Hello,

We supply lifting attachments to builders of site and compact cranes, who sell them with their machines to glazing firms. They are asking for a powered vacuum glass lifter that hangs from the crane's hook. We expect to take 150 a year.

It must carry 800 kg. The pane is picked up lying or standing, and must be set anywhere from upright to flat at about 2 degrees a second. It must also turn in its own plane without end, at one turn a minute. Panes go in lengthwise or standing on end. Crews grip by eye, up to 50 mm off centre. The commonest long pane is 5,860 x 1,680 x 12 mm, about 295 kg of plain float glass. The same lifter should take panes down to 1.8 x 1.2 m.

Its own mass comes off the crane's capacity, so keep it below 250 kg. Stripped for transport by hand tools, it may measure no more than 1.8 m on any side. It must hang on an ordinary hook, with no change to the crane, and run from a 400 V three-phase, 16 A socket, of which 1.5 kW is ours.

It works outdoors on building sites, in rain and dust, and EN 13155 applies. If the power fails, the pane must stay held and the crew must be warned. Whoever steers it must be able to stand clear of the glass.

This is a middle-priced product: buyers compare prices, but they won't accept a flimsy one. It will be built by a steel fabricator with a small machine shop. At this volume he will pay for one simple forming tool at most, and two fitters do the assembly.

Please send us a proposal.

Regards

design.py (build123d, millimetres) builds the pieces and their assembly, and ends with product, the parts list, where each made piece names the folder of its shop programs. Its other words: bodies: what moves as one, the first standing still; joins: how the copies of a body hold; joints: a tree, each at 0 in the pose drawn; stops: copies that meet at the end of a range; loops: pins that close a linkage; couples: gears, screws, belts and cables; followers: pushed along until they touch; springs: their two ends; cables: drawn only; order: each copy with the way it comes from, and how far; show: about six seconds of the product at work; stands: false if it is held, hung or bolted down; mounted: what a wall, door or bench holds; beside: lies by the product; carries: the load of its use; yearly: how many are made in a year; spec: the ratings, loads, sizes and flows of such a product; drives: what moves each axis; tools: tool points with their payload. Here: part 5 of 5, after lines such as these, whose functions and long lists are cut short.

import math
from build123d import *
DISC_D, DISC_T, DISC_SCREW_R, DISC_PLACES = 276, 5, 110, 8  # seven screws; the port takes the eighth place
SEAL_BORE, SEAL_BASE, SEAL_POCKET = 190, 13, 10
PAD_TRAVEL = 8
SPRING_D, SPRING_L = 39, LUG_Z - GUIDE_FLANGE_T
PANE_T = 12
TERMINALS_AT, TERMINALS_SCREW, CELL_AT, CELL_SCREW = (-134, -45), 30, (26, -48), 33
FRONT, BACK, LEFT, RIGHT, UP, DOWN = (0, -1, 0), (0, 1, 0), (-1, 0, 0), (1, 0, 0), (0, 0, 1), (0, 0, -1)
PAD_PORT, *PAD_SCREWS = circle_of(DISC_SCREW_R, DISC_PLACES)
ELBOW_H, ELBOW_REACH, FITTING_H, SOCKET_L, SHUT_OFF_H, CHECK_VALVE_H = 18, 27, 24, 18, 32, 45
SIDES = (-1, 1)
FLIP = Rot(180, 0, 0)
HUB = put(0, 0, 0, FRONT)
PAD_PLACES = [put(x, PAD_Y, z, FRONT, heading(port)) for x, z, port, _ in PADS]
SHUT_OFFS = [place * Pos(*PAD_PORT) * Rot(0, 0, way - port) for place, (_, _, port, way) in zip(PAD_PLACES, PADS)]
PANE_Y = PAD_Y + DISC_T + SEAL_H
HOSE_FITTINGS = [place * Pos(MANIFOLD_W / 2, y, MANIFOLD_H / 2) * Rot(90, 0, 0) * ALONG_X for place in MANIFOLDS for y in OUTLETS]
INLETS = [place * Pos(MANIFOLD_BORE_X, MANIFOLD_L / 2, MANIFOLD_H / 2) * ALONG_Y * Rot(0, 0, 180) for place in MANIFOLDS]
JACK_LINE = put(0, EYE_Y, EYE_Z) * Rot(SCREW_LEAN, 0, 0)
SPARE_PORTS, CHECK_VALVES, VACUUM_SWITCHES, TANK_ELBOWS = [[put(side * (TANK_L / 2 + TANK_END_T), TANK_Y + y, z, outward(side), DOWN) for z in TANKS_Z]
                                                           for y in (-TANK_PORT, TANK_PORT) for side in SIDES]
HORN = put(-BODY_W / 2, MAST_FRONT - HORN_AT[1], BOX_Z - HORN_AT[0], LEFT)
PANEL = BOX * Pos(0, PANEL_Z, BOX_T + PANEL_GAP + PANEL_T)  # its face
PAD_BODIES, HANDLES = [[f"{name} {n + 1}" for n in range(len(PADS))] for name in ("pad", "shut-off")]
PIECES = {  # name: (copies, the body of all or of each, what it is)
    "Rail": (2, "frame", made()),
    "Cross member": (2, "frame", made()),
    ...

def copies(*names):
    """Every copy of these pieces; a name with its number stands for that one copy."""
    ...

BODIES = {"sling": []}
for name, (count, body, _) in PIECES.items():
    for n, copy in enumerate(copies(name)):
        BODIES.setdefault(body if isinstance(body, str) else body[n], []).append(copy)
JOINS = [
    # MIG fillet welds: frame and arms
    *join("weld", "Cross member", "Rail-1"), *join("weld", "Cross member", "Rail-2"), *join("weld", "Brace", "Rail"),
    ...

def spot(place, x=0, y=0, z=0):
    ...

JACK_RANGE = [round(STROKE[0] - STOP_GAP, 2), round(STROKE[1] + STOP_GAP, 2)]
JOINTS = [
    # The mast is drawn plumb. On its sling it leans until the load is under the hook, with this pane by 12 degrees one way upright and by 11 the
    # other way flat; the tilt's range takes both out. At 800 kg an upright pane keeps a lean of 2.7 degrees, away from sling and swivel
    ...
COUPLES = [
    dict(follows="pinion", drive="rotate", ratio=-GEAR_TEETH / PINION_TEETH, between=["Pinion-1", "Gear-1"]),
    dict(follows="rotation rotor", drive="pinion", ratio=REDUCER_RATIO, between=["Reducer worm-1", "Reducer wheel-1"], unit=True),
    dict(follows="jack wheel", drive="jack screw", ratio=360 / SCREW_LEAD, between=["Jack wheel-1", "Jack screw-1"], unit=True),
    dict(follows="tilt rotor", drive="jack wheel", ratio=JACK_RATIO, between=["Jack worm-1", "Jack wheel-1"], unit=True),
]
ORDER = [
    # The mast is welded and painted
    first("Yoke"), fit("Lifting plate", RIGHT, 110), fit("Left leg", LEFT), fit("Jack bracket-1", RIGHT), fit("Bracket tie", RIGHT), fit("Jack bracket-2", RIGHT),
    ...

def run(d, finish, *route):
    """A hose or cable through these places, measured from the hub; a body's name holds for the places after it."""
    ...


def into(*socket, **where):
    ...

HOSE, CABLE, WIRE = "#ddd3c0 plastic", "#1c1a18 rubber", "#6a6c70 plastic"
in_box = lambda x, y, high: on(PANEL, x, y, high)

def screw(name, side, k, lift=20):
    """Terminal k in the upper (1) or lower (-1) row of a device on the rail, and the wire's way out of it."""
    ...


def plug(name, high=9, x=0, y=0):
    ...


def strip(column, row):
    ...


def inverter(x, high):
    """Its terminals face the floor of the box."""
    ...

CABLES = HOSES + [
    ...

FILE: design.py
    run(4, WIRE, "mast", *plug("inverter", 15), in_box(12, -28, 58), in_box(38, -70, 56), in_box(60, -98, 76), in_box(128, -108, 58), *inverter(12, 58)[::-1]),
    run(3, "red plastic", "mast", *plug("battery"), in_box(13, -43, 42), *into(PANEL * Pos(*CELL_AT), 24, 3)),
    *[run(2, colour, "mast", *plug("horn", y=2 * side), in_box(-120, 2 * side - 32, 56 + 2 * side), in_box(-156 + 2 * side, -8, 66), in_box(-168, 30 + 2 * side, 70 + 3 * side), *into(HORN * FLIP, 18, 2, 4 * side))
      for side, colour in zip(SIDES, ("red plastic", "black plastic"))],
    run(2.5, "blue plastic", "mast", *strip(1, 0), in_box(-104, -60, 54), in_box(-74, -60, 48), in_box(42, -98, 30), in_box(104, -122, 48), *inverter(-12, 50)[::-1]),
    run(2.5, "green-yellow plastic", "mast", *strip(1, 1), in_box(-96, -48, 42), in_box(-60, -66, 40), in_box(56, -126, 36), in_box(112, -106, 34), *inverter(0, 36)[::-1]),
    run(2, "black plastic", "mast", *screw("supply", -1, 0), in_box(40, -68, 78), in_box(18, -52, 68), in_box(-38, -16, 50), in_box(-82, -4, 38), *plug("supply", x=2, y=3)[::-1]),
]


def flow(start, end):
    return {"of": "air", "bar": 0.8, "in": spot(*start), "out": spot(*end), "bore": 5}


elbow_mouth = lambda place: (place, ELBOW_REACH - 5, 0, ELBOW_H)
FLOWS = [  # through a pad and its shut-off valve, through a manifold, through a tank
    flow((PAD_PLACES[0], *PAD_PORT, -DISC_T - SEAL_BASE + 1), elbow_mouth(SHUT_OFFS[0])),
    flow((HOSE_FITTINGS[0], 0, 0, FITTING_H - 5), elbow_mouth(INLETS[0])),
    flow(elbow_mouth(TANK_ELBOWS[0]), (CHECK_VALVES[0], 0, 0, CHECK_VALVE_H - 5)),
]

product = {
    "name": "Electric tilting and rotating vacuum glass lifter",
    "yearly": 150,
    "pieces": {name: what if "bought" in what else dict(what, folder=name.lower().replace(" ", "_")) for name, (_, _, what) in PIECES.items()},
    "bodies": BODIES,
    "joins": JOINS,
    "joints": JOINTS,
    "loops": [{"between": ["jack screw", "head"], "at": spot(JACK_LINE), "axis": list(RIGHT)}],
    "couples": COUPLES,
    "followers": [{"joint": f"{name} switch", "between": [f"Limit switch plunger-{n}", f"Limit cam-{n}"], "toward": -1} for n, name in ((1, "upright"), (2, "flat"))],
    "stops": [{"joint": body, "at": at, "between": [f"{piece}-{n + 1}", f"Pad guide-{n + 1}"]}
              for n, body in enumerate(PAD_BODIES) for at, piece in ((0, "Stem washer"), (PAD_TRAVEL, "Pad stem"))]
             + [{"joint": "jack screw", "at": at, "between": ["Jack screw-1", "Jack case-1"]} for at in JACK_RANGE],
    "springs": [{"copy": f"Pad spring-{n + 1}", "from": ["frame", spot(place, z=SPRING_L)], "to": [PAD_BODIES[n], spot(place)]} for n, place in enumerate(PAD_PLACES)],
    "drives": [
        # The motor's rated 2.56 N m x 24 x 0.25 over a 6 mm lead is 16 kN, and the screw locks itself. The figures hold with the pane upright, where the load asks
        # most (2700 N m, 15 kN) and the lever is 178 mm; the peak stays under the jack's 25 kN. At the flat end, the lever is 66 mm against 960 N m (14.5 kN)
        {"joint": "tilt", "by": ["Tilt motor stator-1", "Tilt motor rotor-1"], "rated": 2850, "peak": 4200, "speed": 2},
        # 3.8 N m x 100 x 0.47 x 4 x 0.95; the worm locks itself, and the inverter slows the motor to a turn of the frame a minute.
        # With a ramp of 2 s it turns 800 kg that lie 70 mm off centre; a stop in 1 s takes 260 N m
        {"joint": "rotate", "by": ["Rotation motor stator-1", "Rotation motor rotor-1"], "rated": 680, "peak": 1000, "speed": 6},
    ],
    "tools": [{"on": "Hub plate-1", "at": spot(HUB, z=-PANE_Y - PANE_T / 2), "payload_kg": 800}],
    "cables": CABLES,
    "order": ORDER,
    "show": [{"move": {"rotate": 90}, "seconds": 2}, {"move": {"rotate": 0, "swing": 25}, "seconds": 1.5}, {"move": {"tilt": 90}, "seconds": 2},
             {"move": {"tilt": 0, "swing": 0}, "seconds": 1.5}],
    "carries": [{"on": copies("Pad disc"), "newtons": 7850}],
    "stands": False,
    "mounted": ["Sling-1"],
    "beside": ["Handset-1"],
    "spec": {"grams": 200000, "volts": 400, "watts": 1500, "flows": FLOWS},
}
